**Background**

Contract cleaners look after shops, canteens and washrooms whose floors are too large for a mop and too cluttered for a ride-on machine. They need a cordless, upright, walk-behind floor scrubber that is steered like a mop, and that washes the floor and picks the dirty water up again in one pass. The maker moulds plastics, works light metal and assembles cleaning machines by hand.

**Goals**

- Scrub a path at least 550 mm wide and dry all of it.
- Run at full power for at least 45 minutes on a charge.
- Carry at least 2.5 litres of clean water. The dirty side must take a whole fill at any working handle angle, and must not overflow if the cleaner forgets to empty it.
- Work with the handle 30 to 45 degrees back, leaning up to 25 degrees to either side.
- Let the cleaner change batteries, brushes and wiping edges without tools.

**Constraints**

- Volume: 4,000 machines a year.
- Factory cost: no more than 750 euros, batteries included.
- Pass an 850 mm doorway, and stand upright unaided in a store bay 850 mm wide, 500 mm deep and 1,400 mm high.
- Dry mass no more than 25 kg, since it is carried up stairs.
- Bear 50 N fore and aft and 25 N sideways at the grips.
- Letting go of the handle must stop every motor, even if one electronic switch has failed.
- 24 V supply, as on the maker's other machines.
- Provide mounts for the maker's optional transport wheels, which turn on 8 mm bolts.
- Wet floors, neutral detergent, 5 to 40 °C; IEC 60335-2-72 applies.
- Moulds and dies may have no more than two slides. Assembly is at benches with hand tools.

---

**What the doorway and the store bay leave**

The scrubbed path must be 550 mm wide and the bay is only 500 mm deep. A single disc would be 550 mm across. With about 130 mm of squeegee and castor behind it, the machine would be some 680 mm long. Its torque would also swing the handle.

Two discs side by side solve both. Each brush is 306 mm across at the floor, on centres 310 mm apart, so the path is 2 × (155 + 153) = 616 mm. They turn opposite ways, so their torques cancel. The price is a 4 mm gap between the unloaded bristles, which they must close by splaying.

The squeegee has to catch everything that the brushes throw out. Its rear blade follows an arc of 448 mm radius over 55 degrees each side, which makes it 2 × 448 × sin 55° = 734 mm wide. This is the widest part of the machine.

**Power and charge**

Each brush carries an estimated 96 N with water aboard. At a friction of 0.3 and a mean bristle radius of 0.14 m it needs 96 × 0.3 × 0.14 = 4.0 N·m. I buy gearmotors of 4.6 N·m at 350 rpm. Two of these at 220 W, a 250 W vacuum motor and a 4 W valve make 694 W, or 29 A at 24 V.

The energy sits in two 14 Ah packs: 2 × 24 × 14 = 672 Wh, or 58 minutes. One large pack would have to lie across the middle of the chassis, where the suction hose drops to the squeegee. Two like packs stand either side of it, and one set of moulds makes both. On one pack alone, its plug carries the full 29 A. A 30 A plug would have 1 A to spare; I take the 45 A size, which has 16 A.

**Where the tanks go**

Motors and packs already fill the deck and the chassis. Tanks stacked on top would be lifted from knee height. I put both tanks on the column, with the fan in a bowl beneath them. The recovery tank's hand grip is then about 0.9 m up. The cost is weight that moves back with the handle.

Both tanks are rotationally moulded HDPE, 3 mm thick. Blow moulding would thin the feet and the deep channels round hose and column. The process asks for round corners and an even wall.

Clean water runs down by gravity through a solenoid valve that is shut without current. A pump would give a steadier flow, but at a higher cost.

**One tube for handle, air and cable**

The column is stock 50 × 2 mm aluminium tube, and it doubles as the air duct. Hose air crosses it at 750 mm height into the recovery tank, drops its water there and returns through a second port at 694 mm. A rubber plug between the ports sends it down to the fan. Above the ports, the same tube carries the handle's cable. The narrowest place on the way is the 18 mm bore of the squeegee's spigot.

A 35 mm ball shuts a 22 mm seat when the tank is full. The seat is low, so that a tank filled with the handle back stays below the air port when it is stood upright. That gives up much of the tank's volume. The fan is a bypass type, whose wet air never meets the motor.

**Steering through two crossed axles**

A column fixed to the deck could not steer it. A zinc link therefore carries two axles at right angles. The lower lets the column tilt 50 degrees back, and the upper lets it lean 30 degrees each way, so twisting the handle turns the deck.

The grips are 1.0 m above the tilt axle, so 50 N makes 50 N·m; I size for 55. The upper axle stands out from a steel plate and takes this in bending. At 16 mm it sees 55,000 / 398 = 138 MPa. At 12 mm it would see about 324 MPa, beyond the 205 MPa yield of annealed 304.

Upright, a steel tongue stands between two horns, which stop the lean, and a 340 N pot magnet holds it. The magnet acts 48 mm above the tilt axle, so it adds at most 16 N to the pull that tips the handle back. At full tilt the link lands on a rubber buffer.

The horns are the tops of two 6 mm stainless side plates. They are laser-cut, which needs no die at this volume.

The crossbar is 22 × 2 mm tube welded through the column. The 25 N sideways acts 0.9 m above the upper axle, which makes 23 N·m; I size for 30. If one grip takes it all, the bar sees 30,000 / 577 = 52 MPa, against 115 MPa left beside the weld.

**A chassis that follows the floor**

Fixed to the deck, the squeegee would lift whenever the brushes rode up. The chassis hinges to the deck and swings 2.5 degrees, which is 13 mm at the rear castor. It carries packs, electronics and squeegee.

The squeegee has two rubber blades, notched in front to let water in and plain behind to wipe. They bend 1.5 mm before the castors bear. Eight hand nuts release them, and the squeegee itself pulls off two snap pins. The brushes turn on to their hubs by a bayonet.

**Cast, moulded or cut**

- Deck and chassis are die-cast A380 with 3.5 mm walls. The deck alone has 20 tapped M5 bosses for motors, hinge and bottom cover.
- Bottom cover and squeegee body are glass-filled PP; bowl, frame and hubs are glass-filled nylon. All need draft, and most of their screw holes are cored.
- The brush discs are unfilled PP, which moulds flat. Ribs 20 mm deep stiffen them.
- Head, chassis cover and motor covers are ABS. Battery shells are flame-retardant PC-ABS.
- Two cast posts on the deck have 8.5 mm holes for the optional wheels' bolts.

Motors, cells, valve, switches, relays, hose and bristles are bought.

**Letting go**

The handle's switches are rated 1 A and 3 A and cannot carry 29 A. They feed the coils of three relays on the main board instead, one in each motor's supply. At about 0.4 W each, the coils take 1.2 / 24 = 0.05 A. The vacuum motor draws the most, 250 / 24 = 10.4 A, and each relay's contact is rated 16 A. Releasing the lever drops the relays, whatever the transistors do. The board's other components are not drawn.

**Order of assembly**

1. Fit bushes, board, side plates, axles and link to the chassis.
2. Screw the wheel posts to the deck and hinge the chassis to it. Add gearmotors, rim, bottom cover, guards and hubs.
3. Build the column with crossbar, tank holder and head. Add frame, then the bowl with its fan.
4. Slide the bowl's axle through the link and secure it. Fit the parking magnet.
5. Lead the cables into the chassis, close its cover and fit the motor covers.
6. Hang on the squeegee, then add brushes, packs and tanks.

**Check against the brief**

- Path: met, 616 mm wide; that the bristles close the 4 mm gap in its middle is to be tested. Drying over all of it: to be tested; the squeegee is 734 mm wide.
- Running time: 58 minutes by rating; to be tested.
- Clean water: estimated 2.8 litres, to be confirmed by filling.
- Dirty water: the float shuts at an estimated 3.6 litres upright and more when tilted; to be tested.
- Handle angles: met, 50 degrees back and, once the handle is 30 degrees back, 30 to each side.
- Changes without tools: met for packs, brushes and blades.
- Doorway and bay: met, 734 mm wide (limit 850), 456 mm deep (500) and 1,232 mm high (1,400).
- Standing unaided: the column's axis lies 77 mm in front of the tilt axle, so its weight rests on the stop; to be tried with either tank full.
- Dry mass: estimated 22.6 kg against 25 kg, without the damper that is still to come; to be confirmed by weighing.
- Grip loads: axle and crossbar bear a single pull by the sums above. Fatigue at the axle's collar and beside the crossbar's weld is still to be worked out; the nylon frame and bowl, the axle's weld, the link, the side plates and the chassis are to be tested.
- Stop on release: the relays cut every motor, even if a transistor has failed; to be tested with the rest of IEC 60335-2-72.
- Safe fall of the handle: missed; see the hazard below.
- 24 V: met. Wheel mounts: met, 8.5 mm holes for 8 mm bolts. Slides: met, two at most, as for the link's upper eye.
- Bench assembly: hand tools do for all but the welds on crossbar, axle, bristle rings, tank fittings and float cage; where those are made is to be agreed with the maker.
- Detergent and temperature: to be tested.
- Cost: not costed; the parts list must be priced against the 750 euros before release. Gravity feed, stock tube, laser-cut plates and paired like parts serve it.

Weak spots that stay open:

- The valve's 1.5 mm orifice passes at most about 0.25 l/min, so a fill lasts 11 minutes or more and a charge may need five. The flow falls as the tank empties. If trials show that it wets the path too thinly, the valve needs a wider orifice.
- The machine parks on its bristles, and the discs will creep. The rim has 4 mm to rise before it meets the guards. The creep at 40 °C must be worked out, and the ribs stiffened if it takes up more.
- On one pack it has half the charge, and one plug and socket carry all the current. Their heating is to be tested on one pack at 40 °C.

A hazard that must be mended before release; the model still has no damping for the handle's fall:

- Let down on its buffer with full tanks, the machine rocks back on to the squeegee's middle castor. A handle dropped with a full tank can tip it over. Its fall must be damped, and drop tests with both tanks full, straight and leaning, must prove it. Still to be worked out are the torque that lets the full column down slowly, and the damper's place between link and side plates, clear of hose and cables.

design.py (build123d, millimetres) builds the pieces and their assembly, and ends with product, the parts list, where each made piece names the folder of its shop programs. Its other words: bodies: what moves as one, the first standing still; joins: how the copies of a body hold; joints: a tree, each at 0 in the pose drawn; holds_by: the pair that keeps a setting, or hand, or load; stops: copies that meet at the end of a range; followers: pushed along until they touch; springs: their two ends; cables: drawn only; order: each copy with the way it comes from, and how far; show: about six seconds of the product at work; yearly: how many are made in a year; spec: the ratings, loads, sizes and flows of such a product. Part 1 of 3:

FILE: design.py
"""Cordless upright twin-disc floor scrubber. The deck, chassis and tank unit are drawn about the floor point midway between the brushes."""
import math
from bisect import bisect
from functools import cache
from itertools import accumulate

from build123d import *


SIDES = (1, -1)
UP, DOWN, FRONT, REAR, RIGHT, LEFT = (0, 0, 1), (0, 0, -1), (0, -1, 0), (0, 1, 0), (1, 0, 0), (-1, 0, 0)
CUT, COMMON = Mode.SUBTRACT, Mode.INTERSECT
WALL, CAST_WALL, TANK_WALL, PLATE = 2.5, 3.5, 3, 3
PILOT = {2.2: 1.7, 2.9: 2.2, 3.5: 2.7, 4.8: 3.8}  # for thread-forming screws
PITCH = {3: 0.5, 4: 0.7, 5: 0.8, 6: 1}

# Brush deck. Outlines are corners (x, y, radius); a half outline is mirrored.
RIM = [(0, -150, 1500), (271, -131, 140), (339, 73, 14), (190, 134, 400), (0, 148, 800)]
DOME = [(0, -132, 1500), (268, -110, 105), (268, 114, 105), (0, 136, 1500)]
BOTTOM_Z, RIM_Z, SKIRT_Z, RIM_TOP, DOME_Z, FLANGE_Z, DECK_TOP = 46, 49, 52, 68, 72, 77, 101
RIM_WALL, DOME_SLOPE = 4, 31
SLOT_HALF, SLOT_Y = 28, -12  # lets the chassis arm out
DECK_SCREWS = [(s * x, y) for s in SIDES for x, y in ((70, -121), (212, -96), (278, 62), (170, 110), (50, 120))]
CUP_Z, CUP_HOLE, ARM_PAD = 60, 6.2, 125  # the holes take up the moulding's scatter over the deck's width
BRUSH_X, BRUSH_R, DISC_R, DISC_Z, DISC_TOP, TUFTS = 155, 153, 142, 28, 39, 108
HUB_R, LUG_R, LUG_W, LOCK_TURN, DRIP_R, RIB_R, RIB_Z = 30.5, 38, 16, 42, 56, 99.5, 16
SHAFT_D, SHAFT_FLATS, SHAFT_Z, WASHER = 16, 13, 32, 1
MOTOR_OFFSET, MOTOR_ANGLE, MOTOR_R, GEAR_Z, EAR_Z, MOTOR_TOP = 44, 152, 50, 54, 80, 140
MOTOR_EARS = [(-50, 0), (25, 58), (25, -58)]
POST_X, POST_EAR, POST_BASE, POST_AXLE, POST_SCREWS = (145, 177), 8, (-104, -62), (-127, 141), (-94, -74)
POST_GRIP = 7.5  # bosses under the posts give their screws length to stretch
GUARD = [(301, -48), (311, -24), (325, 45)]
GUARD_Z, GUARD_SCREWS = 11, [(302, 2), (301, 40)]  # the screws' heads lie outside the discs
BUMPER_HALF, BUMPER_Y, BUMPER_Z, BUMPER_SCREW, CHIN = 27, -145, 38, (0, -128), (21, 65, -142, -139.5)
TEE_AT = (0, -75, 56)
HINGE_Y, HINGE_Z, HINGE_BAR, HINGE_X, HINGE_SCREW = -36, 72, 20, 21.3, 15
HINGE_D, HINGE_LENGTH, FOLLOW, AXLE_PLAY, BUSH_WALL = 10, 67, 2.5, 0.05, 1

# Chassis, packs and cooling covers
ARM_HALF, ARM_Z, NOSE_R, ARM_SCREWS = 20, 59, 10.5, [(22, 79), (66, 79)]
TRAY_HALF, TRAY_Y, TRAY_Z, TRAY_TOP, LID_TOP, LID_Y = 146, (152, 268), 54, 97, 105, (90, 280)
LID_SCREWS, LID_BOSS_Z = [*((s * 126, y) for s in SIDES for y in (168, 252)), (0, 168), (-24, 252)], 91
TRAY_DRAFT, FOAM, LID_GAP, CHIMNEY_D, DRAIN_AT = 1.5, 3, 2, 41, (135, 210)  # the gaskets are squeezed into the gap
BOARD_AT, BOARD, BOARD_SCREWS = (70, 210, 66), (88, 104, 1.6), [(x, y) for x in (-39, 39) for y in (-47, 10, 47)]
PACK_SOCKETS, FUSES = ([(s * 17.5, y) for s in SIDES] for y in (46, 36))  # on the board
MOTOR_TERMINALS, HANDLE_TERMINAL, VALVE_TERMINAL = [(38, 13.5 * k - 28) for k in range(3)], (-39, -22), (-39, -35)  # right brush, left brush, vacuum
RELAY, RELAYS = (12.7, 29, 15.7), [(x, 12) for x in (-16, 0, 16)]  # one for each motor, clear of the leads
LEAD_SLOT, LEAD_Z, SIGNAL_GLAND, POWER_GLAND = (90, 100), 86, (-27, 172), (27.5, 172)
GLAND_SIZES, GLAND_THREAD = {12: (15, 21, 18, 6), 16: (19, 23, 22, 7)}, 12  # M12 and M16 x 1.5: flats, height, the nut's flats, cable
PACK_X, PACK_Y, PACK_HALF, PACK_SIDE, PACK_FOOT, PACK_SEAM = 94, 195, 79, -54, 52, 35
PACK = [(PACK_SIDE, -PACK_HALF, 10), (48, -PACK_HALF, 12), (88, -45, 50), (88, 45, 50), (48, PACK_HALF, 12), (PACK_SIDE, PACK_HALF, 10)]
PACK_ROOF = [(-70, 20, 0), (110, 20, 0), (110, 30, 0), (48, 75, 14), (-4, 80, 300), (-70, 73, 0)]
PACK_FLOOR = [(-70, 0, 0), (PACK_FOOT, 0, 5), (PACK_FOOT + 1, 16, 4), (110, 33, 0), (110, 50, 0), (-70, 50, 0)]
HANDLE_SLOT = (58, 74, -42, 42, 7.5)
PACK_SCREWS, CELLS, PLUG_X, PLUG_SCREW = [(x, y) for x in (-42, 38) for y in (-72.5, 72.5)], (-47, 31, 67.5, 69), 40, 20
PLUG, PLUG_SEAT, PLUG_FLANGE = (-5, 5, -12, 12, 1), -PLATE - LID_GAP, (-8, 8, -16.5, 16.5, 3)  # one plug can carry the whole machine's 29 A
CATCH_Z, HOOK_HALF = 22, 15
POD = [(SLOT_HALF, 12, 9), (90, -39, 55), (176, -39, 59), (176, 81, 59), (SLOT_HALF, 81, 9)]
POD_TOP, VENT_R, HOOD_Y, HOOD_TOP, HOOD_SCREWS, HOOD_BOSS_Z = 180, 41, 111, 174, [(50, 95), (128, 95)], 115.5
HOOD = [(10, 90, 0), (174, 90, 0), (172, 130, 25), (143, HOOD_TOP, 12), (10, HOOD_TOP, 0)]
POD_STEP, POD_STEP_Z = (150, 190, 25, 108), 122

# Squeegee: arcs about ARC_Y, angles from straight back
ARC_Y, BODY_R, BLADE, STRIP = -213, (424, 446), 2, 2
BODY_Z, BODY_TOP, BOLT_Z, BODY_ARC, BLADE_ARC, STRIP_ARC, STRIP_Z = 18, 40, 26, 54, 55, 52, (16, 36)
BOLT_ANGLES = [s * (15 + 11 * k) for s in SIDES for k in range(4)]
NOTCH_ANGLES, NOTCH = range(-48, 49, 12), (8, 5)  # in the front blade
BLADE_FLEX, BLADE_SET = 1.5, 4  # the blades bend so far before the castors bear, and can be set down as they wear
BAFFLES = [(BODY_ARC - 0.2, 4), (1.6, 14)]
PIN_AT, WHEEL_R, WHEEL_W, FIN = (150, 165), 22, 10, 4
PIN_SEAT, PIN_PLATE, PIN_SCREW, PIN_WASHER, PIN_SPACER = 46, (40, 22, 2), 15, (5, 18, 4), (13, 20, 2)  # the spacer is ISO 7092 M12
CASTORS = [(6, -1), (301, 1), (-301, -1)]  # x of the fin's outer face, and the side that the wheel is on
SPIGOT_Y, HOSE_D, HOSE_BORE, CUFF_Z, CUFF = ARC_Y + sum(BODY_R) / 2, 30, 24, 50, 26

# Cardan
LINK_Y, TILT_Z, LEAN_Z, LINK_R, LINK_HALF, TAIL, STOP_R = 43, 165, 258, 17, 18.5, 8, 28
TILT, PIN_D, LEAN_D = 50, 12, 16  # the axles bear the 55 N m at which the machine tips
TAIL_ANGLE, BUFFER_R, BUFFER_D, BUFFER_LENGTH = 45, 42, 32, 36  # the buffer catches a dropped handle; crushed flat, it still keeps the bowl off the packs
HINGE_PLATE_Y, STEEL, TONGUE_Z, HORN_Z, LEAD_IN = 18, 6, 196, 223, 2.5  # parked, the tongue stands between the horns, on the magnet
PARK_AT, PARK_BAR, PARK_GAP, POT = (0, 213), 12, 0.2, (32, 8)
PLATE_SCREWS = [(x, LEAN_Z + z) for x in (-34, 34) for z in (-12, 12)]  # the lower heads stop the lean
AXLE_COLLAR, AXLE_LENGTH, AXLE_THREAD = 1.3, 42.8, 11.5

# Motor bowl and tanks. Rows: z, half width, front y, rear y, y of the widest line
COLUMN_Y, COLUMN_R, COLUMN_Z, TUBE_WALL, BAR_Z, BAR_R, BAR_HALF = -34, 25, 372, 2, 1166, 11, 191
BOWL = ((225, 62, -104, 74, 0), (310, 76, -129, 90, 0), (400, 86, -147, 104, 0), (480, 90, -157, 110, 0))
BOWL_FLOOR = [(-200, 220, 0), (-62, 243, 200), (140, 338, 0), (140, 600, 0), (-200, 600, 0)]
SEAM = [(-200, 423, 0), (-69, 389, 80), (140, 483, 0), (140, 1100, 0), (-200, 1100, 0)]  # the tanks stand on this line
FRAME, SUMP_HALF, SUMP_Y, SUMP_Z, GROOVE_HALF, GROOVE_Y = 4, 50, -66, 236, 19, 32
SUMP_DRAFT, SUMP_INSET = 0.5, 0.4
FRAME_SCREWS = [(s * x, y, z) for s in SIDES for x, y, z in ((20, -92, 376), (40, 64, 424))]
TUBE_HOLE, BOWL_GLAND = (56, 30), (-6, 255)  # x and y for the water tube; y and z in the sump's left wall for the power cable
EXHAUST_AT, EXHAUST_END, HORN_D, ELBOW_D, ELBOW_R = (-42, 36, 345), 281, 28, 34, 17.5  # the corner of the wet air's way out
FAN_R, FAN_Z, FAN_TOP, MOUNT_R, SOCKET_TOP, RIVET_Z = 50, 326, 364, 24, 456, (430, 446)
FOOT, CLEAN_FOOT, VALVE_AT, VALVE_SCREW = (41, 63, -83, -55, 380), (35, 67, 16, 50, 412), (51, 33, 402), 14
RECOVERY = ((370, 84, -145, 4, -44), (430, 87, -152, 6, -42), (510, 91, -160, 4, -42), (610, 96, -168, 10, -36), (730, 96, -171, 33, -22),
            (820, 93, -166, 45, -16), (870, 90, -161, 42, -20), (920, 84, -153, 26, -34), (950, 78, -148, 2, -54), (975, 66, -143, -32, -78), (1005, 48, -138, -70, -102))
CLEAN = ((400, 85, 9, 103, 36), (430, 86, 10, 104, 36), (510, 88, 8, 105, 36), (610, 88, 14, 104, 41), (730, 77, 37, 100, 57), (778, 65, 46, 99, 65), (804, 53, 48, 99, 70), (830, 35, 48, 99, 73))
RECOVERY_TOP, CLEAN_TOP, NECKS, NECK_HOLE = 998, 824, (-103, 74), 32
PANEL_Y = 120  # the recesses' outlines lie this far to the front; then their depth and bevel
PANEL = [(25, 457, 24), (66, 650, 1100), (67, 830, 700), (56, 922, 18), (0, 940, 120)], 9, 25
HAND_GRIP = [(47, 904, 7), (45, 919, 9), (0, 936, 85)], 18, 12
BACK_Y, CHANNEL_Y = -78, 70  # floors of the tanks' channels
AIR_Z, INLET_Z, MAGNET_Z, HOLDER_Z, PORT_D, DUCT_D = 694, 750, (811, 787), (665, 825), 30, 26
HOLDER_SCREWS = [(x, z) for x in (-33.5, 33.5) for z in (678, 812)]
WINDOW, PORT_PLATE, GASKET, CLAMP_GAP = (-27, 27, 570, 772, 10), (-34, 34, 562, 780, 12), 1.5, 0.3
PORT_PLUG, GASKET_BORE, GASKET_LIP = 11, 2, 2.5
LOOP_AT, LOOP_R, FINGER_D = (29, 600), 15, 20
STRIKE, STRIKE_RIVET, COLLAR, LIP, DUCT_START, DUCT_END = (50, 22, 3), 17, 35.5, 5.6, -30, 52  # the port seals sit on the collar
FLOAT_Y, SEAT_Z, SEAT_D = -109, 632, 22  # shut at work and then parked, the water stays under the air port
SHELF_Z, CAGE_R, CAGE_H, BALL_D, CABLE_Z = 678, 21.3, 54, 35, 842

# Control head, about the middle of the crossbar
HEAD = ((-116, 37, -31, 31, 0), (-85, 46, -33, 33, 0), (-45, 56, -35, 35, 0), (0, 65, -37, 37, 0), (32, 70, -38, 38, 0))
HEAD_CAP, CAP_BAND = ((29, 75, -42, 42, 0), (38, 74.5, -41.5, 41.5, 0), (47, 71.5, -38.5, 38.5, 0), (55, 65, -32, 32, 0)), (1, 36)
FACE, FACE_Z, FACE_T, FACE_SCREW, BUTTON_X, COLUMN_TOP = (58, 27), 51.5, 1.5, 21, 36, 16
BADGE = [(17, -81, 15), (36, -25, 200), (43, 25, 7), (0, 27, 300)]
HEAD_SCREWS = [(s * x, z) for s in SIDES for x, z in ((47, 22), (31.5, -63))]
GRIP_R, GRIP_X, END_R, END_H, KNOB_R, KNOB_Z, KNOB_H, KNOB_SCREW = 16, 56, 17, 9, 14, 54, 12, 6.5
LEVER_Z, LEVER_R, CRANK, CRANK_X, LEVER_HALF, SQUEEZE, LEVER_HOLE = -30, 5, 16, (72, 92), 134, 30, 28
PADDLE_X, PADDLE_R, SPRING_AT, SPRING_TOP, SPRING_D, SPRING_WIRE = (24, 42), 17, (-36, -14.5), -8, 8, 0.7

# Worked out
DRIVES = [Location((s * BRUSH_X, 0, 0), 90 + s * (MOTOR_ANGLE - 90)) for s in SIDES]
MOTOR_AT = (DRIVES[0] * Pos(MOTOR_OFFSET, 0)).position
EARS = [tuple((drive * Pos(x, y, EAR_Z)).position) for drive in DRIVES for x, y in MOTOR_EARS]
HINGE_SCREWS = [(s * (HINGE_X + HINGE_BAR / 2), HINGE_Y + t * HINGE_SCREW, HINGE_Z + HINGE_BAR / 2) for s in SIDES for t in SIDES]
PACKS = [Location((s * PACK_X, PACK_Y, LID_TOP), 90 - 90 * s) for s in SIDES]
STOP_PINS = [Vector(TAIL + PIN_D / 2, -STOP_R).rotate(Axis.Z, TAIL_ANGLE), Vector(-TAIL - BUFFER_D / 2, -BUFFER_R).rotate(Axis.Z, TAIL_ANGLE - TILT)]
CARDAN_PINS = [(LINK_Y, TILT_Z), *((LINK_Y + p.X, TILT_Z + p.Y) for p in STOP_PINS)]
STRIP_R = (BODY_R[0] - BLADE - STRIP, BODY_R[1] + BLADE)
AXLES = [(x, ARC_Y + math.sqrt((STRIP_R[1] + STRIP) ** 2 - x * x) + WHEEL_R + 4, WHEEL_R + BLADE_FLEX) for x, _ in CASTORS]
PADDLE_TIP = Vector(-PADDLE_R, 0).rotate(Axis.Z, -SQUEEZE) + (0, LEVER_Z + 2)  # y and z of its top when squeezed
SWITCH_AT = (37, PADDLE_TIP.X, PADDLE_TIP.Y + 8.7)  # midway between where the switch trips (9.1) and bottoms (8.3)
CUFF_Y = COLUMN_Y + DUCT_END + 2 - CUFF
PINS = [Location((s * PIN_AT[0], PIN_AT[1], PIN_SEAT), -s * math.degrees(math.atan2(PIN_AT[0], PIN_AT[1] - ARC_Y))) for s in SIDES]
PIN_RECESS = PIN_WASHER[2] + PIN_SPACER[2]
GLANDS = [  # seat, thread and wall: two in the tray's front, two in its lid, one in the bowl's sump
    *((Plane((s * LEAD_SLOT[0], TRAY_Y[0] + (TRAY_TOP - LEAD_Z) * math.tan(math.radians(TRAY_DRAFT)), LEAD_Z), RIGHT, Vector(FRONT).rotate(Axis.X, TRAY_DRAFT)), 12, CAST_WALL) for s in SIDES),
    *((Plane((*at, LID_TOP), REAR, UP), d, PLATE) for at, d in ((SIGNAL_GLAND, 12), (POWER_GLAND, 16))),
    (Plane((SUMP_INSET - SUMP_HALF - (BOWL_GLAND[1] - SUMP_Z) * math.tan(math.radians(SUMP_DRAFT)), *BOWL_GLAND), REAR, Vector(LEFT).rotate(Axis.Y, -SUMP_DRAFT)), 16, CAST_WALL)]
PORT_FACE, GASKET_BARB, FLOAT_LOW = -BACK_Y - GASKET, TANK_WALL - BACK_Y + 0.2, BALL_D / 2 + 0.5 - CAGE_H
ALONG_Y = Plane((0, 0, 0), RIGHT, FRONT)  # sketches in x and z, drawn toward the front
HEAD_AT = Pos(0, COLUMN_Y, BAR_Z)


def both(half):
    """An outline from its right half."""
    return [*half, *((-x, y, r) for x, y, r in reversed(half) if x)]


def rect(x0, x1, y0, y1, r=0):
    return [(x0, y0, r), (x1, y0, r), (x1, y1, r), (x0, y1, r)]


def plan(corners, inset=0):
    """The wire through rounded corners, moved inward by inset."""
    points, ends, edges = [Vector(x, y) for x, y, _ in corners], [], []
    sense = math.copysign(1, sum(a.cross(b).Z for a, b in zip(points, points[1:] + points[:1])))
    for k, (p, (_, _, r)) in enumerate(zip(points, corners)):
        a, b = (p - points[k - 1]).normalized(), (points[(k + 1) % len(points)] - p).normalized()
        turn = math.atan2(a.cross(b).Z, a.dot(b))
        p += Vector(0, 0, sense).cross(a + b) * inset / (1 + a.dot(b))
        r = r and max(r - inset * math.copysign(1, turn * sense), 0.4)
        reach = r * math.tan(abs(turn) / 2)
        ends.append((p - a * reach, p + b * reach, a))
    for k, (start, end, way) in enumerate(ends):
        edges.append(Edge.make_line(ends[k - 1][1], start))
        if start != end:
            edges.append(Edge.make_tangent_arc(start, way, end))
    return Wire(edges)


def block(corners, z0, z1, draft=1, edge=0, inset=0, on=Plane.XY):
    """A drafted extrusion that narrows from z0 to z1, with its edge at z1 rounded."""
    taper = abs(z1 - z0) * math.tan(math.radians(draft))
    solid = Solid.make_loft([Pos(Z=z0) * plan(corners, inset), Pos(Z=z1) * plan(corners, inset + taper)], ruled=True)
    if edge > 0:
        solid = solid.fillet(edge, solid.edges().group_by(Axis.Z)[-1 if z1 > z0 else 0])
    return solid.transform_shape(on.reverse_transform)


def prism(corners, start, end, inset=0, on=Plane.YZ):
    return Solid.extrude(on.offset(start) * Face(plan(corners, inset)), on.z_dir * (end - start))


def peg(at, d, length, way=UP, draft=0):
    """A round boss or hole, d across where it starts; it narrows by its draft, or widens if that is negative."""
    on, far = Plane(at, z_dir=way), d / 2 - length * math.tan(math.radians(draft))
    return Solid.make_cone(d / 2, far, length, on) if draft else Solid.make_cylinder(d / 2, length, on)


def pilot(at, screw, depth, way=UP):
    """The cored hole for a thread-forming screw."""
    return peg(at, PILOT[screw] + 0.1, depth, way, 0.5)


def turned(*corners):
    """A solid about z from its section's corners (r, z) or (r, z, radius)."""
    return Solid.revolve(Plane.XZ * Face(plan([(*c, 0)[:3] for c in corners])), 360, Axis.Z)


def hole(at, along, d, depth, **more):
    """A hole of the drill jig."""
    return dict(at=tuple(at), along=tuple(along), d=d, depth=depth, **more)


def tapped(at, along, size, depth):
    return hole(at, along, size - PITCH[size], depth + 2.5, tap=size, tap_depth=depth)


def reamed(at, along, d, depth):
    return hole(at, along, d - 0.2, depth, ream=d)


def gland_hole(on, d, wall):
    return hole(on.origin, -on.z_dir, d + 0.2, wall + 0.5)


def bores(holes):
    """What the drills, countersinks, reamers and taps take away."""
    cuts = []
    for h in holes:
        r, big, deep = h["d"] / 2, h.get("tap", h.get("ream", h["d"])) / 2, h.get("tap_depth", h["depth"])
        sink = h.get("countersink", 2 * big) / 2
        steps = dict.fromkeys([(0, 0), (sink, 0), (big, sink - big), (big, deep), (r, deep), (r, h["depth"]), (0, h["depth"] + 0.6 * r)])
        cuts.append(Plane(h["at"], z_dir=h["along"]) * turned(*steps))
    return cuts


def even(rows, count):
    """Rows at even steps, on curves that pass through the given ones and never overshoot them."""
    steps = [math.dist(a[:4], b[:4]) for a, b in zip(rows, rows[1:])]
    rates = [[(v - u) / h for u, v in zip(a, b)] for a, b, h in zip(rows, rows[1:], steps)]
    slopes = [rates[0], *([2 * p * q / (p + q) if p * q > 0 else 0 for p, q in zip(a, b)] for a, b in zip(rates, rates[1:])), rates[-1]]
    run = [0, *accumulate(steps)]
    for s in (run[-1] * i / count for i in range(count + 1)):
        k = min(bisect(run, s), len(steps)) - 1
        t, h = (s - run[k]) / steps[k], steps[k]
        yield [(1 + 2 * t) * (1 - t) ** 2 * a + t * (1 - t) ** 2 * h * p + t * t * (3 - 2 * t) * b + t * t * (t - 1) * h * q
               for a, b, p, q in zip(rows[k], rows[k + 1], slopes[k], slopes[k + 1])]


def ring(z, half, front, rear, mid, full, count):
    """Evenly spaced points round one row. full, in front and behind: 2 is an ellipse, 5 nearly square."""
    fine = []
    for t in (k * math.pi / 400 for k in range(401)):
        n, deep = (full[0], mid - front) if t > math.pi / 2 else (full[1], rear - mid)
        r = (abs(math.sin(t)) ** n + abs(math.cos(t)) ** n) ** (-1 / n)
        fine.append((half * r * math.sin(t), mid + deep * r * math.cos(t)))
    run = [0, *accumulate(map(math.dist, fine, fine[1:]))]
    spots = [(min(bisect(run, s := run[-1] * k / count), 400) - 1, s) for k in range(count + 1)]
    side = [Vector(*fine[i], z) + (Vector(fine[i + 1]) - Vector(fine[i])) * (s - run[i]) / (run[i + 1] - run[i]) for i, s in spots]
    return side + [Vector(-p.X, p.Y, z) for p in side[-2:0:-1]]


@cache
def hull(rows, full=(2, 2), inset=0, count=12):
    """A smooth upright body through rows; with inset, the body that lies so far inside its skin."""
    rings, wires = [ring(*row, full, count) for row in even(rows, count)], []
    for i, points in enumerate(rings):
        below, above, moved = rings[max(i - 1, 0)], rings[min(i + 1, count)], []
        for k, p in enumerate(points):
            normal = (points[k + 1 - len(points)] - points[k - 1]).cross(above[k] - below[k]).normalized()
            inward = Vector(normal.X, normal.Y)
            moved.append(p + inward * inset / inward.length**2)
        wires.append(Wire([Edge.make_spline(moved, periodic=True, parameters=list(range(len(moved) + 1)))]))
    return Solid.make_loft(wires)


def seat(at, way=UP):
    """The place of a screw, nut or bush whose head faces that way."""
    return Plane(at, z_dir=way).location


def radial(angle, r, z):
    """A point of the squeegee, and the way outward there."""
    way = Vector(REAR).rotate(Axis.Z, -angle)
    return Vector(0, ARC_Y, z) + way * r, way


def bow(corners, half_angle):
    """A section in radius and z, swept along the squeegee."""
    return Pos(Y=ARC_Y) * Rot(Z=90 - half_angle) * Solid.revolve(Plane.XZ * Face(plan(corners)), 2 * half_angle, Axis.Z)

def handed(part, side):
    return part if side > 0 else part.mirror(Plane.YZ)


# ---- Brush deck
DECK_BOSSES = [*((x, y, CUP_Z) for x, y in DECK_SCREWS), *EARS, *HINGE_SCREWS]
POST_BOSSES = [(s * sum(POST_X) / 2, y, FLANGE_Z - POST_GRIP) for s in SIDES for y in POST_SCREWS]
DECK_HOLES = [*(tapped(at, UP, 5, 11.5) for at in DECK_BOSSES), *(hole(at, UP, 6.6, POST_GRIP + 1.5) for at in POST_BOSSES)]

POST_HOLES = [*(tapped((sum(POST_X) / 2, y, FLANGE_Z), UP, 6, 14) for y in POST_SCREWS), hole((POST_X[1] + 1, *POST_AXLE), LEFT, 8.5, 11)]
SUPPORT_HOLES = [reamed((0, 0, 0), RIGHT, HINGE_D, 12.5), *(hole((HINGE_BAR / 2, s * HINGE_SCREW, -HINGE_BAR / 2), UP, 5.5, HINGE_BAR + 1) for s in SIDES)]


@cache
def deck_form(inset=0):
    with BuildPart() as form:
        add(block(both(RIM), SKIRT_Z - inset, FLANGE_Z - inset, 2, 6.5 - inset, RIM_WALL + inset))
        add(block(both(DOME), DOME_Z, DECK_TOP - inset, 90 - DOME_SLOPE, 16 - inset, inset / math.sin(math.radians(DOME_SLOPE))))
        for s in SIDES:  # level seats for the wheel posts
            add(block(rect(s * (POST_X[0] - 0.5), s * (POST_X[1] + 0.5), -125, POST_BASE[1] + 0.5, 1), FLANGE_Z - inset, DECK_TOP + 1, -2, inset=-inset), mode=CUT)
    return form.part


def make_deck_cover(drilled=True):
    edge, half = SLOT_Y - 1.5, HINGE_X + HINGE_BAR / 2
    stop_z = HINGE_Z + NOSE_R + (edge - HINGE_Y) * math.tan(math.radians(FOLLOW))
    with BuildPart() as room:
        add(deck_form(CAST_WALL))
        add([peg(at, 10.5, 42, UP, -1.5) for at in DECK_BOSSES], mode=CUT)
        add([peg(at, 12, POST_GRIP, UP, -2) for at in POST_BOSSES], mode=CUT)
        add(block(rect(-half, half, edge - 4.5, edge), stop_z, DECK_TOP, -1.5), mode=CUT)  # the chassis arm's upper stop
    with BuildPart() as cover:
        add(deck_form())
        add(room, mode=CUT)
        add([peg((s * MOTOR_AT.X, MOTOR_AT.Y, DECK_TOP - CAST_WALL - 0.5), 2 * MOTOR_R + 4, 5, UP, -3) for s in SIDES], mode=CUT)
        add(block(rect(-SLOT_HALF, SLOT_HALF, SLOT_Y, 170, 4), DECK_TOP + 1, SKIRT_Z - 1, 1), mode=CUT)
        add(bores(DECK_HOLES) if drilled else [*(peg(at, 3.8, 11, UP, 2) for at in DECK_BOSSES), *(peg(at, 6, POST_GRIP - CAST_WALL, UP, 2) for at in POST_BOSSES)], mode=CUT)
    return cover.part


def make_rim_protector():
    with BuildPart() as rim:
        add(block(both(RIM), RIM_Z, RIM_TOP, 2, 3))
        add(block(both(RIM), SKIRT_Z, RIM_TOP + 1, 0, inset=RIM_WALL), mode=CUT)
        add(block(both(RIM), RIM_Z, SKIRT_Z, 0, inset=8), mode=CUT)  # its flange is clamped under the cover's skirt
        add(prism(rect(100, 170, 40, 80), -SLOT_HALF, SLOT_HALF), mode=CUT)
    return rim.part


def make_bottom_cover():
    bosses = [BUMPER_SCREW, *((s * x, y) for s in SIDES for x, y in GUARD_SCREWS), (TEE_AT[0], TEE_AT[1] - 10)]
    drips = [(s * BRUSH_X, -DRIP_R) for s in SIDES]
    wedge = [(0, BOTTOM_Z, 0), (0, BUMPER_Z, 0), (BUMPER_HALF, BUMPER_Z, 0), (CHIN[1], BOTTOM_Z - 1, 0), (CHIN[1], BOTTOM_Z, 0)]
    with BuildPart() as cover:
        add(block(both(RIM), RIM_Z, BOTTOM_Z, 2, inset=2))
        add([peg((x, y, RIM_Z), 18, CUP_Z - RIM_Z, UP, 3) for x, y in DECK_SCREWS])
        add([peg((x, y, RIM_Z), 7, 4, UP, 2) for x, y in bosses])
        add([peg((x, y, RIM_Z), 9, 10, UP, 2) for x, y in drips])  # sockets for the 4 mm water tubes
        add([Pos(s * BRUSH_X, 0, RIM_Z) * turned((r, 0), (r + 2.2, 0), (r + 2, 4), (r + 0.2, 4)) for s in SIDES for r in (24, 72, 96)])  # ribs
        add(block(rect(-15, 15, ARM_PAD - 1.3, ARM_PAD + 1.3, 1), RIM_Z, ARM_Z))  # the chassis arm's lower stop
        add([handed(block(rect(*CHIN), BOTTOM_Z, BUMPER_Z) & prism(wedge, 0, 160, on=ALONG_Y), s) for s in SIDES])  # beside the bumper
        add([peg((x, y, BOTTOM_Z), 12, CUP_Z - PLATE - BOTTOM_Z, UP, 3) for x, y in DECK_SCREWS], mode=CUT)
        add([peg((x, y, CUP_Z - PLATE), CUP_HOLE, PLATE) for x, y in DECK_SCREWS], mode=CUT)
        add([peg((x, y, BOTTOM_Z), PILOT[2.9], 7) for x, y in bosses], mode=CUT)
        add([peg((x, y, BOTTOM_Z), 4, 13) for x, y in drips], mode=CUT)
        add([peg((s * BRUSH_X, 0, BOTTOM_Z), 30, PLATE) for s in SIDES], mode=CUT)
    return cover.part


def make_bumper():
    face, foot = rect(-BUMPER_HALF, BUMPER_HALF, BUMPER_Y - 3.5, BUMPER_Y, 1.2), BOTTOM_Z - PLATE
    with BuildPart() as bumper:
        add([block(face, foot, RIM_TOP), block(face, foot, BUMPER_Z)])
        add(block(rect(-20, 20, BUMPER_Y - 2, BUMPER_SCREW[1] + 7, 1), foot, BOTTOM_Z))
        add(peg((*BUMPER_SCREW, foot), 3.2, PLATE), mode=CUT)
    return bumper.part


def make_splash_guard(side):
    wall = [*((x, y, 0) for x, y in GUARD), *((x - 3.5, y + 1, 0) for x, y in GUARD[::-1])]
    with BuildPart() as guard:
        add(block(wall, BOTTOM_Z, GUARD_Z, 0.75))
        add(block([*wall[:3], (292, 54, 5), (282, 0, 60), (288, -44, 3)], BOTTOM_Z, BOTTOM_Z - PLATE, 0.75))
        add([peg((x, y, BOTTOM_Z), 3.2, PLATE, DOWN) for x, y in GUARD_SCREWS], mode=CUT)
    return handed(guard.part, side)


def make_wheel_post(side, drilled=True):
    """The ear takes a transport wheel, which this machine is without."""
    (front, rear), (y, z) = POST_BASE, POST_AXLE
    outline = [(front, FLANGE_Z, 0), (rear, FLANGE_Z, 0), (rear, DECK_TOP + 1, 4), (y - 1, z + 22, 15), (y - 22, z - 2, 15)]
    with BuildPart() as post:
        add(block(outline, POST_X[1], POST_X[1] - POST_EAR, 2, on=Plane.YZ))
        saddle = block(outline, POST_X[1], POST_X[0], 2, 2, on=Plane.YZ)
        add(saddle - peg((POST_X[1] - POST_EAR, y, z), 76, 30, LEFT, -2))
        add(prism(rect(front + 0.5, rear - 1.5, FLANGE_Z, FLANGE_Z + 2), POST_X[0] + 2, POST_X[1]))  # its level sole
        if drilled:
            add(bores(POST_HOLES), mode=CUT)
    return handed(post.part, side)


def make_hinge_support():
    with BuildPart() as support:
        Box(HINGE_BAR, 2 * HINGE_SCREW + 16, HINGE_BAR, align=(Align.MIN, Align.CENTER, Align.CENTER))
        add(bores(SUPPORT_HOLES), mode=CUT)
    return support.part


PIN_ENDS = [tapped((0, 0, s * ARM_HALF), (0, 0, -s), 6, AXLE_THREAD) for s in SIDES]


def make_axle(d, length, holes=()):
    """The deck's hinge shaft; tapped at both ends, a cardan pin."""
    with BuildPart() as axle:
        Cylinder((d - AXLE_PLAY) / 2, length)
        chamfer(axle.edges().filter_by(GeomType.CIRCLE), 0.5)
        if holes:
            add(bores(holes), mode=CUT)
    return axle.part


def flats_section(d, flats, z0, z1, draft=0):
    return peg((0, 0, z0), d, z1 - z0, UP, draft) & block(rect(-d, d, -flats / 2, flats / 2), z0, z1, draft)


LUG_TOP, HUB_NECK = DISC_TOP - PLATE - 0.9, SHAFT_D / 2 + 3


def hub_windows():
    return [Rot(Z=120 * k) * block(rect(HUB_R - 1.5, LUG_R + 1, -LUG_W / 2 - 1, LUG_W / 2 + 1), LUG_TOP, DISC_TOP + PLATE, -2) for k in range(3)]


def make_hub():
    with BuildPart() as hub:
        add(turned((2.75, SHAFT_Z - PLATE), (HUB_NECK - 0.3, SHAFT_Z - PLATE), (HUB_NECK, DISC_TOP), (HUB_R - 3, DISC_TOP), (HUB_R - 2.8, LUG_TOP - PLATE), (HUB_R - 0.1, LUG_TOP - PLATE),
                   (HUB_R, DISC_TOP), (48, DISC_TOP), (47.8, DISC_TOP + PLATE), (HUB_NECK, DISC_TOP + PLATE), (HUB_NECK - 0.3, 50), (2.75, 50)))
        with PolarLocations(0, 3):
            add(block(rect(HUB_R - 1.5, LUG_R, -LUG_W / 2, LUG_W / 2), LUG_TOP, LUG_TOP - PLATE, 0))
        add([flats_section(SHAFT_D + 0.05, SHAFT_FLATS + 0.05, SHAFT_Z, 50, -0.5), *hub_windows()], mode=CUT)
    return hub.part


def make_brush_disc():
    under = DISC_TOP - PLATE
    with BuildPart() as disc:
        add(turned((HUB_R + 0.3, under), (LUG_R + 2, under), (LUG_R + 2.2, RIB_Z), (LUG_R + 4.8, RIB_Z), (LUG_R + 5, under),
                   (RIB_R - 2.4, under), (RIB_R - 2.2, RIB_Z), (RIB_R - 0.2, RIB_Z), (RIB_R, under), (DISC_R - 3, under), (DISC_R - 2.8, DISC_Z),
                   (DISC_R, DISC_Z), (DISC_R - 0.3, DISC_TOP, 3), (68, DISC_TOP), (67.8, 43), (66, 43), (65.8, DISC_TOP), (HUB_R + 0.3, DISC_TOP)))
        with PolarLocations(0, 24, start_angle=7.5):  # deep ribs between two rings bear the standing machine against dishing
            add(block(rect(LUG_R + 3, RIB_R - 1, -1.1, 1.1), under, RIB_Z, 0.75))
        with PolarLocations(0, 3):  # bayonet: a gap for each lug, and a stop under the ledge that drives it either way
            add(prism(rect(20, LUG_R + 1, -LUG_W / 2 - 1, LUG_W / 2 + 1), under, DISC_TOP, on=Plane.XY), mode=CUT)
            add(Rot(Z=60) * block(rect(HUB_R + 1, LUG_R + 3, -1.5, 1.5), under, 31))
            for s in SIDES:  # off the floor, the disc hangs with these ramps behind the lugs
                add(Rot(Z=s * LOCK_TURN) * Pos(Y=-s * (LUG_W / 2 + 1.5)) * block(rect(HUB_R + 1, LUG_R, -1.2, 1.2), under, under - 0.6, 45))
        with PolarLocations(DRIP_R, 6):
            add(peg((0, 0, under), 9, PLATE), mode=CUT)
    return disc.part


def make_bristles():
    def tuft(top, foot, r):
        return Solid.make_loft([Pos(top, 0, 32) * Wire.make_circle(r - 0.8), Pos(foot, 0, 0) * Wire.make_circle(r)], ruled=True)

    with BuildPart() as bristles:
        add(turned((100, 32), (DISC_R - 2.95, 32), (DISC_R - 3.05, DISC_TOP - PLATE), (100, DISC_TOP - PLATE)))
        with PolarLocations(0, TUFTS):
            add(tuft(DISC_R - 8.5, BRUSH_R - 4, 4))
        with PolarLocations(0, TUFTS // 4):
            add(tuft(112, 122, 9))
    return bristles.part


def make_gearmotor():
    with BuildPart() as motor:
        add([peg((0, 0, GEAR_Z), 84, EAR_Z - GEAR_Z), peg((MOTOR_OFFSET, 0, GEAR_Z), 2 * MOTOR_R + 2, EAR_Z - GEAR_Z)])
        add([peg((x, y, EAR_Z), 26, 6, DOWN) for x, y in MOTOR_EARS])
        add(Pos(MOTOR_OFFSET, 0) * turned((0, EAR_Z), (MOTOR_R, EAR_Z), (MOTOR_R, MOTOR_TOP, 10), (0, MOTOR_TOP)))
        add([peg((x, y, EAR_Z), 5.5, 6, DOWN) for x, y in MOTOR_EARS], mode=CUT)
        add(peg((0, 0, GEAR_Z), SHAFT_D + 0.1, 16), mode=CUT)
    return motor.part


def make_gearmotor_shaft():
    with BuildPart() as shaft:
        add([flats_section(SHAFT_D, SHAFT_FLATS, SHAFT_Z, 51), peg((0, 0, 51), SHAFT_D, GEAR_Z + 16 - 51)])
        add(peg((0, 0, SHAFT_Z), 5, 12), mode=CUT)
    return shaft.part


def make_tee():
    with BuildPart() as tee:
        add([peg((-18, 0, 0), 10, 36, RIGHT), peg((0, 0, 0), 12, 18, REAR), block(rect(-5, 5, -15, 0, 2), -3, 0, 0)])
        add([peg((-18, 0, 0), 4, 36, RIGHT), peg((0, -1, 0), 6, 19, REAR), peg((0, -10, -3), 3.2, 3)], mode=CUT)
    return tee.part


# ---- Chassis
TRAY = rect(-TRAY_HALF, TRAY_HALF, *TRAY_Y, 10)
ARM = [(HINGE_Y - 11, HINGE_Z - NOSE_R, 9), (SLOT_Y, ARM_Z, 20), (TRAY_Y[0] + 3, ARM_Z, 0), (TRAY_Y[0] + 3, TRAY_TOP, 0), (10, TRAY_TOP, 15), (-5, HINGE_Z + NOSE_R, 10), (HINGE_Y - 11, HINGE_Z + NOSE_R, 9)]
PLUG_SCREWS = [(s * (PACK_X + PLUG_X), PACK_Y + t * PLUG_SCREW) for s in SIDES for t in SIDES]
BOARD_BOSSES = [(BOARD_AT[0] + x, BOARD_AT[1] + y, BOARD_AT[2]) for x, y in BOARD_SCREWS]
CHASSIS_HOLES = [reamed((ARM_HALF, HINGE_Y, HINGE_Z), LEFT, HINGE_D + 2 * BUSH_WALL, 2 * ARM_HALF + 2),
                 *(tapped((s * ARM_HALF, y, z), (-s, 0, 0), 6, 14.5) for s in SIDES for y, z in ARM_SCREWS),
                 *(tapped((s * PIN_AT[0], PIN_AT[1], TRAY_Z), UP, 6, 13.5) for s in SIDES),
                 *(tapped(at, DOWN, 3, 6) for at in BOARD_BOSSES), *(gland_hole(*gland) for gland in GLANDS[:2])]


@cache
def tray_form(inset=0):
    with BuildPart() as form:
        add(block(TRAY, TRAY_TOP, TRAY_Z + inset, TRAY_DRAFT, 5 - inset, inset))
        add(peg((0, SPIGOT_Y, TRAY_TOP), CHIMNEY_D + 2 * inset, TRAY_TOP - TRAY_Z, DOWN, -1.5), mode=CUT)  # the hose's chimney
        add([peg((x, y, LID_BOSS_Z - PLATE + inset * PLATE / CAST_WALL), 8.5 + 2 * inset, 40, DOWN, -1.5) for x, y in LID_SCREWS], mode=CUT)
    return form.part


def make_chassis(drilled=True):
    with BuildPart() as arm:  # an I-beam, cored from both sides
        add(block(ARM, 0, ARM_HALF, 1.5, on=Plane.YZ))
        pocket = block(ARM[:2] + [(TRAY_Y[0], ARM_Z, 6), (TRAY_Y[0], TRAY_TOP, 6)] + ARM[4:], ARM_HALF, 2, 2, 1, 4, on=Plane.YZ)
        add(pocket - [peg((ARM_HALF, y, z), d, ARM_HALF, LEFT, -2) for y, z, d in ((HINGE_Y, HINGE_Z, 21), *((y, z, 12) for y, z in ARM_SCREWS))], mode=CUT)
        add([peg((ARM_HALF, HINGE_Y, HINGE_Z), 11, ARM_HALF, LEFT, 1.5), *(peg((ARM_HALF, y, z), 4.6, ARM_HALF, LEFT, 1) for y, z in ARM_SCREWS)], mode=CUT)
        mirror(about=Plane.YZ)
    with BuildPart() as chassis:
        add([tray_form(), arm.part])
        add([peg((s * PIN_AT[0], PIN_AT[1], TRAY_TOP), 15, TRAY_TOP - TRAY_Z, DOWN, 1.5) for s in SIDES])
        add(tray_form(CAST_WALL), mode=CUT)
        add([peg(at, 7, BOARD_AT[2] - TRAY_Z - 1, DOWN, -2) for at in BOARD_BOSSES])
        add([peg((s * DRAIN_AT[0], DRAIN_AT[1], TRAY_Z), 5, CAST_WALL, UP, 3) for s in SIDES], mode=CUT)  # drains
        add([peg((x, y, LID_BOSS_Z), 3.8, PLATE, DOWN, -3) for x, y in LID_SCREWS], mode=CUT)
        add([peg((s * PIN_AT[0], PIN_AT[1], z), d, deep, way, 2) for s in SIDES for z, d, deep, way in ((TRAY_TOP, 7.5, 23, DOWN), (TRAY_Z, 4.6, 13, UP))], mode=CUT)
        if drilled:
            add(bores(CHASSIS_HOLES), mode=CUT)
    return chassis.part


def make_gasket(outside, inside):
    """A frame of closed-cell foam, which the lid squeezes by a third."""
    with BuildPart() as gasket:
        with BuildSketch():
            add(Face(outside, [inside]))
        extrude(amount=FOAM)
    return gasket.part


def make_lid_gasket():
    return make_gasket(plan(TRAY), plan(TRAY, CAST_WALL))


def make_plug_gasket():
    return make_gasket(plan(rect(*PLUG_FLANGE)), plan(rect(*PLUG)))


def hook_windows():
    """Under each pack hook's barb the cover is open."""
    return [pack * Rot(Z=turn) * block(rect(-HOOK_HALF - 1, HOOK_HALF + 1, PACK_HALF - 4.5, PACK_HALF + 0.2), TRAY_TOP - LID_TOP, CATCH_Z + 1, 0.7) for pack in PACKS for turn in (0, 180)]


def make_chassis_cover():
    under, y = LID_TOP - PLATE, PACK_HALF
    hook = [(y, 0, 0), (y + 2.6, 0, 0), (y + 2, CATCH_Z + 4, 0), (y + 0.3, CATCH_Z + 4, 0), (y - 1.25, CATCH_Z + 1.4, 0), (y - 1.25, CATCH_Z + 0.8, 0), (y - 0.25, CATCH_Z - 0.2, 0)]
    hood_screws = [(s * x, y) for s in SIDES for x, y in HOOD_SCREWS]
    with BuildPart() as cover:
        add(block(rect(-TRAY_HALF - 6, TRAY_HALF + 6, *LID_Y, 10), under, LID_TOP, 0.7, 1))
        add(block(TRAY, under, TRAY_TOP + LID_GAP) - block(TRAY, under, TRAY_TOP + LID_GAP, -1, inset=3))
        add(Pos(0, SPIGOT_Y) * turned((18, under), (18.2, TRAY_TOP - 10), (CHIMNEY_D / 2 - 0.5, TRAY_TOP - 10), (CHIMNEY_D / 2 - 0.3, under)))  # leads drips down inside the chimney
        add([peg((x, y, under), 8, under - LID_BOSS_Z, DOWN, 1) for x, y in LID_SCREWS])
        add([peg((x, y, under), 6.5, 6, DOWN, 1) for x, y in PLUG_SCREWS])
        add([peg((x, y, LID_TOP), 8, HOOD_BOSS_Z - LID_TOP, UP, 1) for x, y in hood_screws])
        add([pack * block(rect(x, x + 2, -45, 45, 0.8), 0, 6) for pack in PACKS for x in (PACK_SIDE - 1.2, PACK_FOOT + 0.5)])  # the bays' fences
        add(hook_windows(), mode=CUT)
        add([pack * Rot(Z=turn) * prism(hook, -HOOK_HALF, HOOK_HALF) for pack in PACKS for turn in (0, 180)])
        add([pilot((x, y, LID_BOSS_Z), 3.5, 12) for x, y in LID_SCREWS], mode=CUT)
        add([pilot((x, y, under - 6), 2.9, 7.5) for x, y in PLUG_SCREWS], mode=CUT)
        add([pilot((x, y, HOOD_BOSS_Z), 3.5, 12, DOWN) for x, y in hood_screws], mode=CUT)
        add([pack * Pos(X=PLUG_X) * prism(rect(*PLUG), -PLATE, 0, -0.2, Plane.XY) for pack in PACKS], mode=CUT)
        add([peg((0, SPIGOT_Y, under), 36, PLATE), *(peg(on.origin, d + 0.2, PLATE, DOWN) for on, d, _ in GLANDS[2:4])], mode=CUT)
        add([block(rect(s * LEAD_SLOT[0] - 5, s * LEAD_SLOT[0] + 5, LID_Y[0] - 10, LEAD_SLOT[1] + 5, 4), under, LID_TOP, -1) for s in SIDES], mode=CUT)  # for the brush motors' cables
    return cover.part


@cache
def pod_form(inset=0):
    with BuildPart() as form:
        add(block(rect(SLOT_HALF, 180, 45, HOOD_Y, 6), LID_TOP, POD_TOP, 1, inset=inset) & prism(HOOD, -130, 0, inset, ALONG_Y))
        add(block(POD, LID_TOP, POD_TOP - inset, 1, 7 - inset, inset))
        add(peg((MOTOR_AT.X, MOTOR_AT.Y, POD_TOP - 6), 2 * (VENT_R + inset), 7, UP, -3), mode=CUT)
        add([peg((x, y, HOOD_BOSS_Z + WALL - inset), 9 + 2 * inset, 70, UP, -1.5) for x, y in HOOD_SCREWS], mode=CUT)
    return form.part


def pod_step(inset=0):
    return pod_form(inset - 1) & block(rect(*POD_STEP), LID_TOP, POD_STEP_Z - inset, inset=inset)


def make_cooling_cover(side):
    with BuildPart() as cover:
        add([pod_form(), pod_step()])
        add([pod_form(WALL), pod_step(WALL)], mode=CUT)
        add([peg((x, y, HOOD_BOSS_Z), 3.8, WALL) for x, y in HOOD_SCREWS], mode=CUT)
    return handed(cover.part, side)

@cache
def pack_form(way, inset=0):
    """A pack above its seam (way 1) or below it (way -1)."""
    with BuildPart() as form:
        add(block(PACK, PACK_SEAM, PACK_SEAM + 55 * way, 2, inset=inset))
        add(prism(PACK_ROOF if way > 0 else PACK_FLOOR, -100, 100, inset, ALONG_Y), mode=COMMON)
        if way > 0:
            fillet([e for e in form.edges() if e.bounding_box().min.Z > PACK_SEAM + 1 and (e.bounding_box().size.Y < 90 or e.center().X < -45)], 5.5 - inset)
        add(block(rect(*HANDLE_SLOT), PACK_SEAM, PACK_SEAM + 55 * way, -2, inset=-inset), mode=CUT)
        if way < 0:
            add([peg((x, y, PACK_SEAM - WALL + inset), 6 + 1.6 * inset, 40, DOWN, -0.5) for x, y in PACK_SCREWS], mode=CUT)
    return form.part


def make_pack_top():
    with BuildPart() as room:
        add(pack_form(1, WALL))
        add([block(rect(x - 2.5, x + 2.5, y * 0.965, y * 1.2, 2.4), PACK_SEAM, 85, -0.5) for x, y in PACK_SCREWS], mode=CUT)
        add([block(rect(x - 0.8, x + 0.8, -55, 55), WALL + CELLS[3], 85, -1) for x in (-30, 15)], mode=CUT)  # ribs on the cells
    with BuildPart() as top:
        add(pack_form(1))
        add(room, mode=CUT)
        add([pilot((x, y, PACK_SEAM), 2.9, 13) for x, y in PACK_SCREWS], mode=CUT)
    return top.part


def catch_grooves():
    return [Rot(Z=turn) * prism(rect(PACK_HALF - 1.7, PACK_HALF + 60, CATCH_Z, CATCH_Z + 5), -HOOK_HALF - 1, HOOK_HALF + 1) for turn in (0, 180)]


def make_pack_bottom():
    with BuildPart() as bottom:
        add(pack_form(-1))
        add(pack_form(-1, WALL), mode=CUT)
        add([block(rect(x, x + 1.6, y, y + 30), WALL, 9) for x in (CELLS[0] - 1.7, CELLS[1] + 0.1) for y in (-55, 25)])  # ribs beside the cells
        add([peg((x, y, PACK_SEAM), 3.2, WALL, DOWN) for x, y in PACK_SCREWS], mode=CUT)
        add(Pos(X=PLUG_X) * prism(rect(*PLUG), 0, WALL, -0.2, Plane.XY), mode=CUT)
        add(catch_grooves(), mode=CUT)
    return bottom.part


def make_cell_block():
    """Twenty-eight 18650 cells in holders, with the protection board over the socket."""
    with BuildPart() as cells:
        add(block(rect(*CELLS[:2], -CELLS[2], CELLS[2], 9.5), WALL, WALL + CELLS[3], 0))
        add([block(rect(CELLS[1], PLUG_X + 7, PLUG[2] - 4, PLUG[3] + 4), WALL, 18, 0), block(rect(CELLS[1], CELLS[1] + 8, -50, 50), 18, 65, 0)])
        add(Pos(X=PLUG_X) * block(rect(*PLUG), WALL, 13, 0), mode=CUT)
    return cells.part


def make_bay_plug():
    """Its contacts are moulded in, and its flange carries the gasket."""
    with BuildPart() as plug:
        add([block(rect(*PLUG), PLUG_SEAT, 9, 0), block(rect(*PLUG), 9, 12, 25)])
        add([block(rect(*PLUG_FLANGE), -12, PLUG_SEAT, 0), block(rect(-4, 4, -PLUG_SCREW - 4, PLUG_SCREW + 4, 3), -12, -9, 0)])
        add([peg((0, s * PLUG_SCREW, -12), 3.2, 3) for s in SIDES], mode=CUT)
    return plug.part


def make_board():
    with BuildPart() as board:
        with BuildSketch():
            Rectangle(*BOARD[:2])
            with Locations(*BOARD_SCREWS):
                Circle(1.6, mode=CUT)
            with Locations(*FUSES):
                Circle(1.2, mode=CUT)  # the fuse holders' pegs
        extrude(amount=BOARD[2])
    return board.part


def make_relay():
    with BuildPart() as relay:
        Box(*RELAY, align=(Align.CENTER, Align.CENTER, Align.MIN))
    return relay.part


# ---- Squeegee
SQUEEGEE_HOLES = [*(hole(at, -way, 5.5, BODY_R[1] - BODY_R[0] + 2) for at, way in (radial(a, BODY_R[1], BOLT_Z) for a in BOLT_ANGLES)),
                  *(hole(at, (-s, 0, 0), 5.2, FIN + 1) for at, (_, s) in zip(AXLES, CASTORS))]
NUT_HOLES = [hole((0, 0, 0), UP, 4.2, 12.5, tap=5, tap_depth=11.7)]


def pin_ear():
    """About a chassis pin, from the pin plate's underside: a ring round the rubber washer, two screw bosses, and ribs back over the body."""
    top = BODY_TOP - PIN_SEAT
    with BuildPart() as ear:
        add(block(both([(20, -13, 10), (20, 16, 0)]), top - PLATE, top))
        add([peg((x, 0, top), d, -top, UP, 1) for x, d in ((0, 24), (PIN_SCREW, 7.5), (-PIN_SCREW, 7.5))])
        add([block(rect(s * x - 1.1, s * x + 1.1, 0, 39, 0.8), top, 0) for s in SIDES for x in (6, PIN_SCREW)])
        add([peg((0, 0, -PIN_RECESS), PIN_SPACER[1] + 0.2, PIN_RECESS, UP, -1), peg((0, 0, top - PLATE), PIN_SPACER[0], PLATE - top, UP, -1)], mode=CUT)
        add([pilot((s * PIN_SCREW, 0, 0), 2.9, PLATE - top, DOWN) for s in SIDES], mode=CUT)
    return ear.part


def make_squeegee_body(drilled=True):
    (front, rear), under, spigot, top = BODY_R, BODY_TOP - PLATE, HOSE_BORE / 2, CUFF_Z + CUFF - 2
    with BuildPart() as body:
        add(bow([(front + 0.2, BODY_Z, 0), (rear - 0.2, BODY_Z, 0), (rear, under, 0), (rear + 4, under, 0), (rear + 3.8, BODY_TOP, 0), (front - 3.8, BODY_TOP, 0), (front - 4, under, 0), (front, under, 0)], BODY_ARC))
        add(bow([(front + 2, BODY_Z, 0), (rear - 2, BODY_Z, 0), (rear - 2.2, under, 0), (front + 2.2, under, 0)], BODY_ARC + 1), mode=CUT)
        for angle, edge in BAFFLES:
            add([Pos(Y=ARC_Y) * Rot(Z=s * angle) * block(rect(-1.2, 1.2, front + 0.6, rear - 0.6), under, edge, 0.6) for s in SIDES])
        add([Pos(Y=ARC_Y) * Rot(Z=-a) * block(rect(x - 1, x + 1, front + 1, rear - 1), under, BODY_Z + 2, 0.5) for a in BOLT_ANGLES for x in (-5, 5)])
        add(Pos(Y=SPIGOT_Y) * turned((0, BODY_TOP), (spigot + 0.25, BODY_TOP), (spigot - 0.1, top - 2), (spigot - 1, top), (0, top)))
        add([Pos(Y=SPIGOT_Y) * Rot(Z=s * 45) * block(rect(-HOSE_D / 2, HOSE_D / 2, -1, 1), BODY_TOP, CUFF_Z) for s in SIDES])  # the cuff's stops
        add([at * pin_ear() for at in PINS])
        for (x, y, z), (_, s) in zip(AXLES, CASTORS):  # fins for the castors
            add(block(rect(x, x - s * FIN, y - 52, y + 10, 1), under, BODY_TOP + 9, 0.6))
            add(block(rect(x, x - s * FIN, y - WHEEL_R + 2, y + 10, 1), under, z - 10, 0.5))
        add(peg((0, SPIGOT_Y, under), 18, 40, UP, -0.6), mode=CUT)
        if drilled:
            add(bores(SQUEEGEE_HOLES), mode=CUT)
    return body.part


def make_pin_plate():
    """The chassis pin's collar stands on it, and its shank tows the squeegee."""
    with BuildPart() as plate:
        with BuildSketch():
            RectangleRounded(*PIN_PLATE[:2], 8)
            Circle(5.1, mode=CUT)
            with Locations((-PIN_SCREW, 0), (PIN_SCREW, 0)):
                Circle(1.6, mode=CUT)
        extrude(amount=PIN_PLATE[2])
    return plate.part


def make_pin_washer():
    """The pin's bulb snaps through it. It lies unsqueezed under a spacer, with free room round its rim and above and below its lip."""
    with BuildPart() as washer:
        with BuildSketch():
            Circle(PIN_WASHER[1] / 2)
            Circle(PIN_WASHER[0] / 2, mode=CUT)
        extrude(amount=PIN_WASHER[2])
    return washer.part


def make_band(r, thick, z0, z1, arc, corner, slot=0, notched=False):
    """A clamp strip with square holes for the bolts, or a blade with slots."""
    with BuildPart() as band:
        add(bow(rect(r, r + thick, z0, z1), arc))
        if corner:
            fillet(band.edges().sort_by(SortBy.LENGTH)[:4], corner)
        add([Pos(Y=ARC_Y) * Rot(Z=-a) * prism(rect(r - 2, r + 4, BOLT_Z - 2.75, BOLT_Z + 2.75 + slot), -2.75, 2.75) for a in BOLT_ANGLES], mode=CUT)
        if notched:
            add([Pos(Y=ARC_Y) * Rot(Z=-a) * prism(rect(r - 2, r + 4, 0, NOTCH[1]), -NOTCH[0] / 2, NOTCH[0] / 2) for a in NOTCH_ANGLES], mode=CUT)
    return band.part


FRONT_BLADE, REAR_BLADE = (BODY_R[0] - BLADE, BLADE, 0, STRIP_Z[1], BLADE_ARC, 0, BLADE_SET, True), (BODY_R[1], BLADE, 0, STRIP_Z[1], BLADE_ARC, 0, BLADE_SET)
FRONT_STRIP, REAR_STRIP = ((r, STRIP, *STRIP_Z, STRIP_ARC, 4) for r in STRIP_R)


def make_hand_nut(drilled=True):
    with BuildPart() as nut:
        add(peg((0, 0, 0), 11, 10, UP, 1))
        with PolarLocations(0, 2, angular_range=180):
            add(block(rect(-10, 10, -2, 2, 1.8), 0, 8))
        add(peg((0, 0, 0), 4, 10, UP, 0.6), mode=CUT)
        if drilled:
            add(bores(NUT_HOLES), mode=CUT)
    return nut.part


def make_castor():
    half = WHEEL_W / 2 - 0.2
    side = [(4.15, half), (7, half), (7.3, 1.5), (WHEEL_R - 3.8, 1.5), (WHEEL_R - 3.5, half), (WHEEL_R - 0.4, half, 2)]
    with BuildPart() as wheel:
        add(turned(*side, (WHEEL_R, 0), *((r, -z, *more) for r, z, *more in side[::-1])))
    return wheel.part


PIN_COLLAR = PIN_SEAT + PIN_PLATE[2] - TRAY_Z
PIN = [(2.4, 11.5), (3, 10.9), (3, 2), (2.3, 2), (2.3, 0), (8, 0), (8, PIN_COLLAR), (4.9, PIN_COLLAR),  # M6 into the chassis, collar; shank, neck and bulb
       (4.9, -8), (PIN_WASHER[0] / 2, -10), (PIN_WASHER[0] / 2, -16), (3.3, -17), (3.3, -17.5), (1.5, -20.5)]
PIN_HOLES = [hole((-8, 0, PIN_COLLAR / 2), RIGHT, 3, 17)]  # for a tommy bar
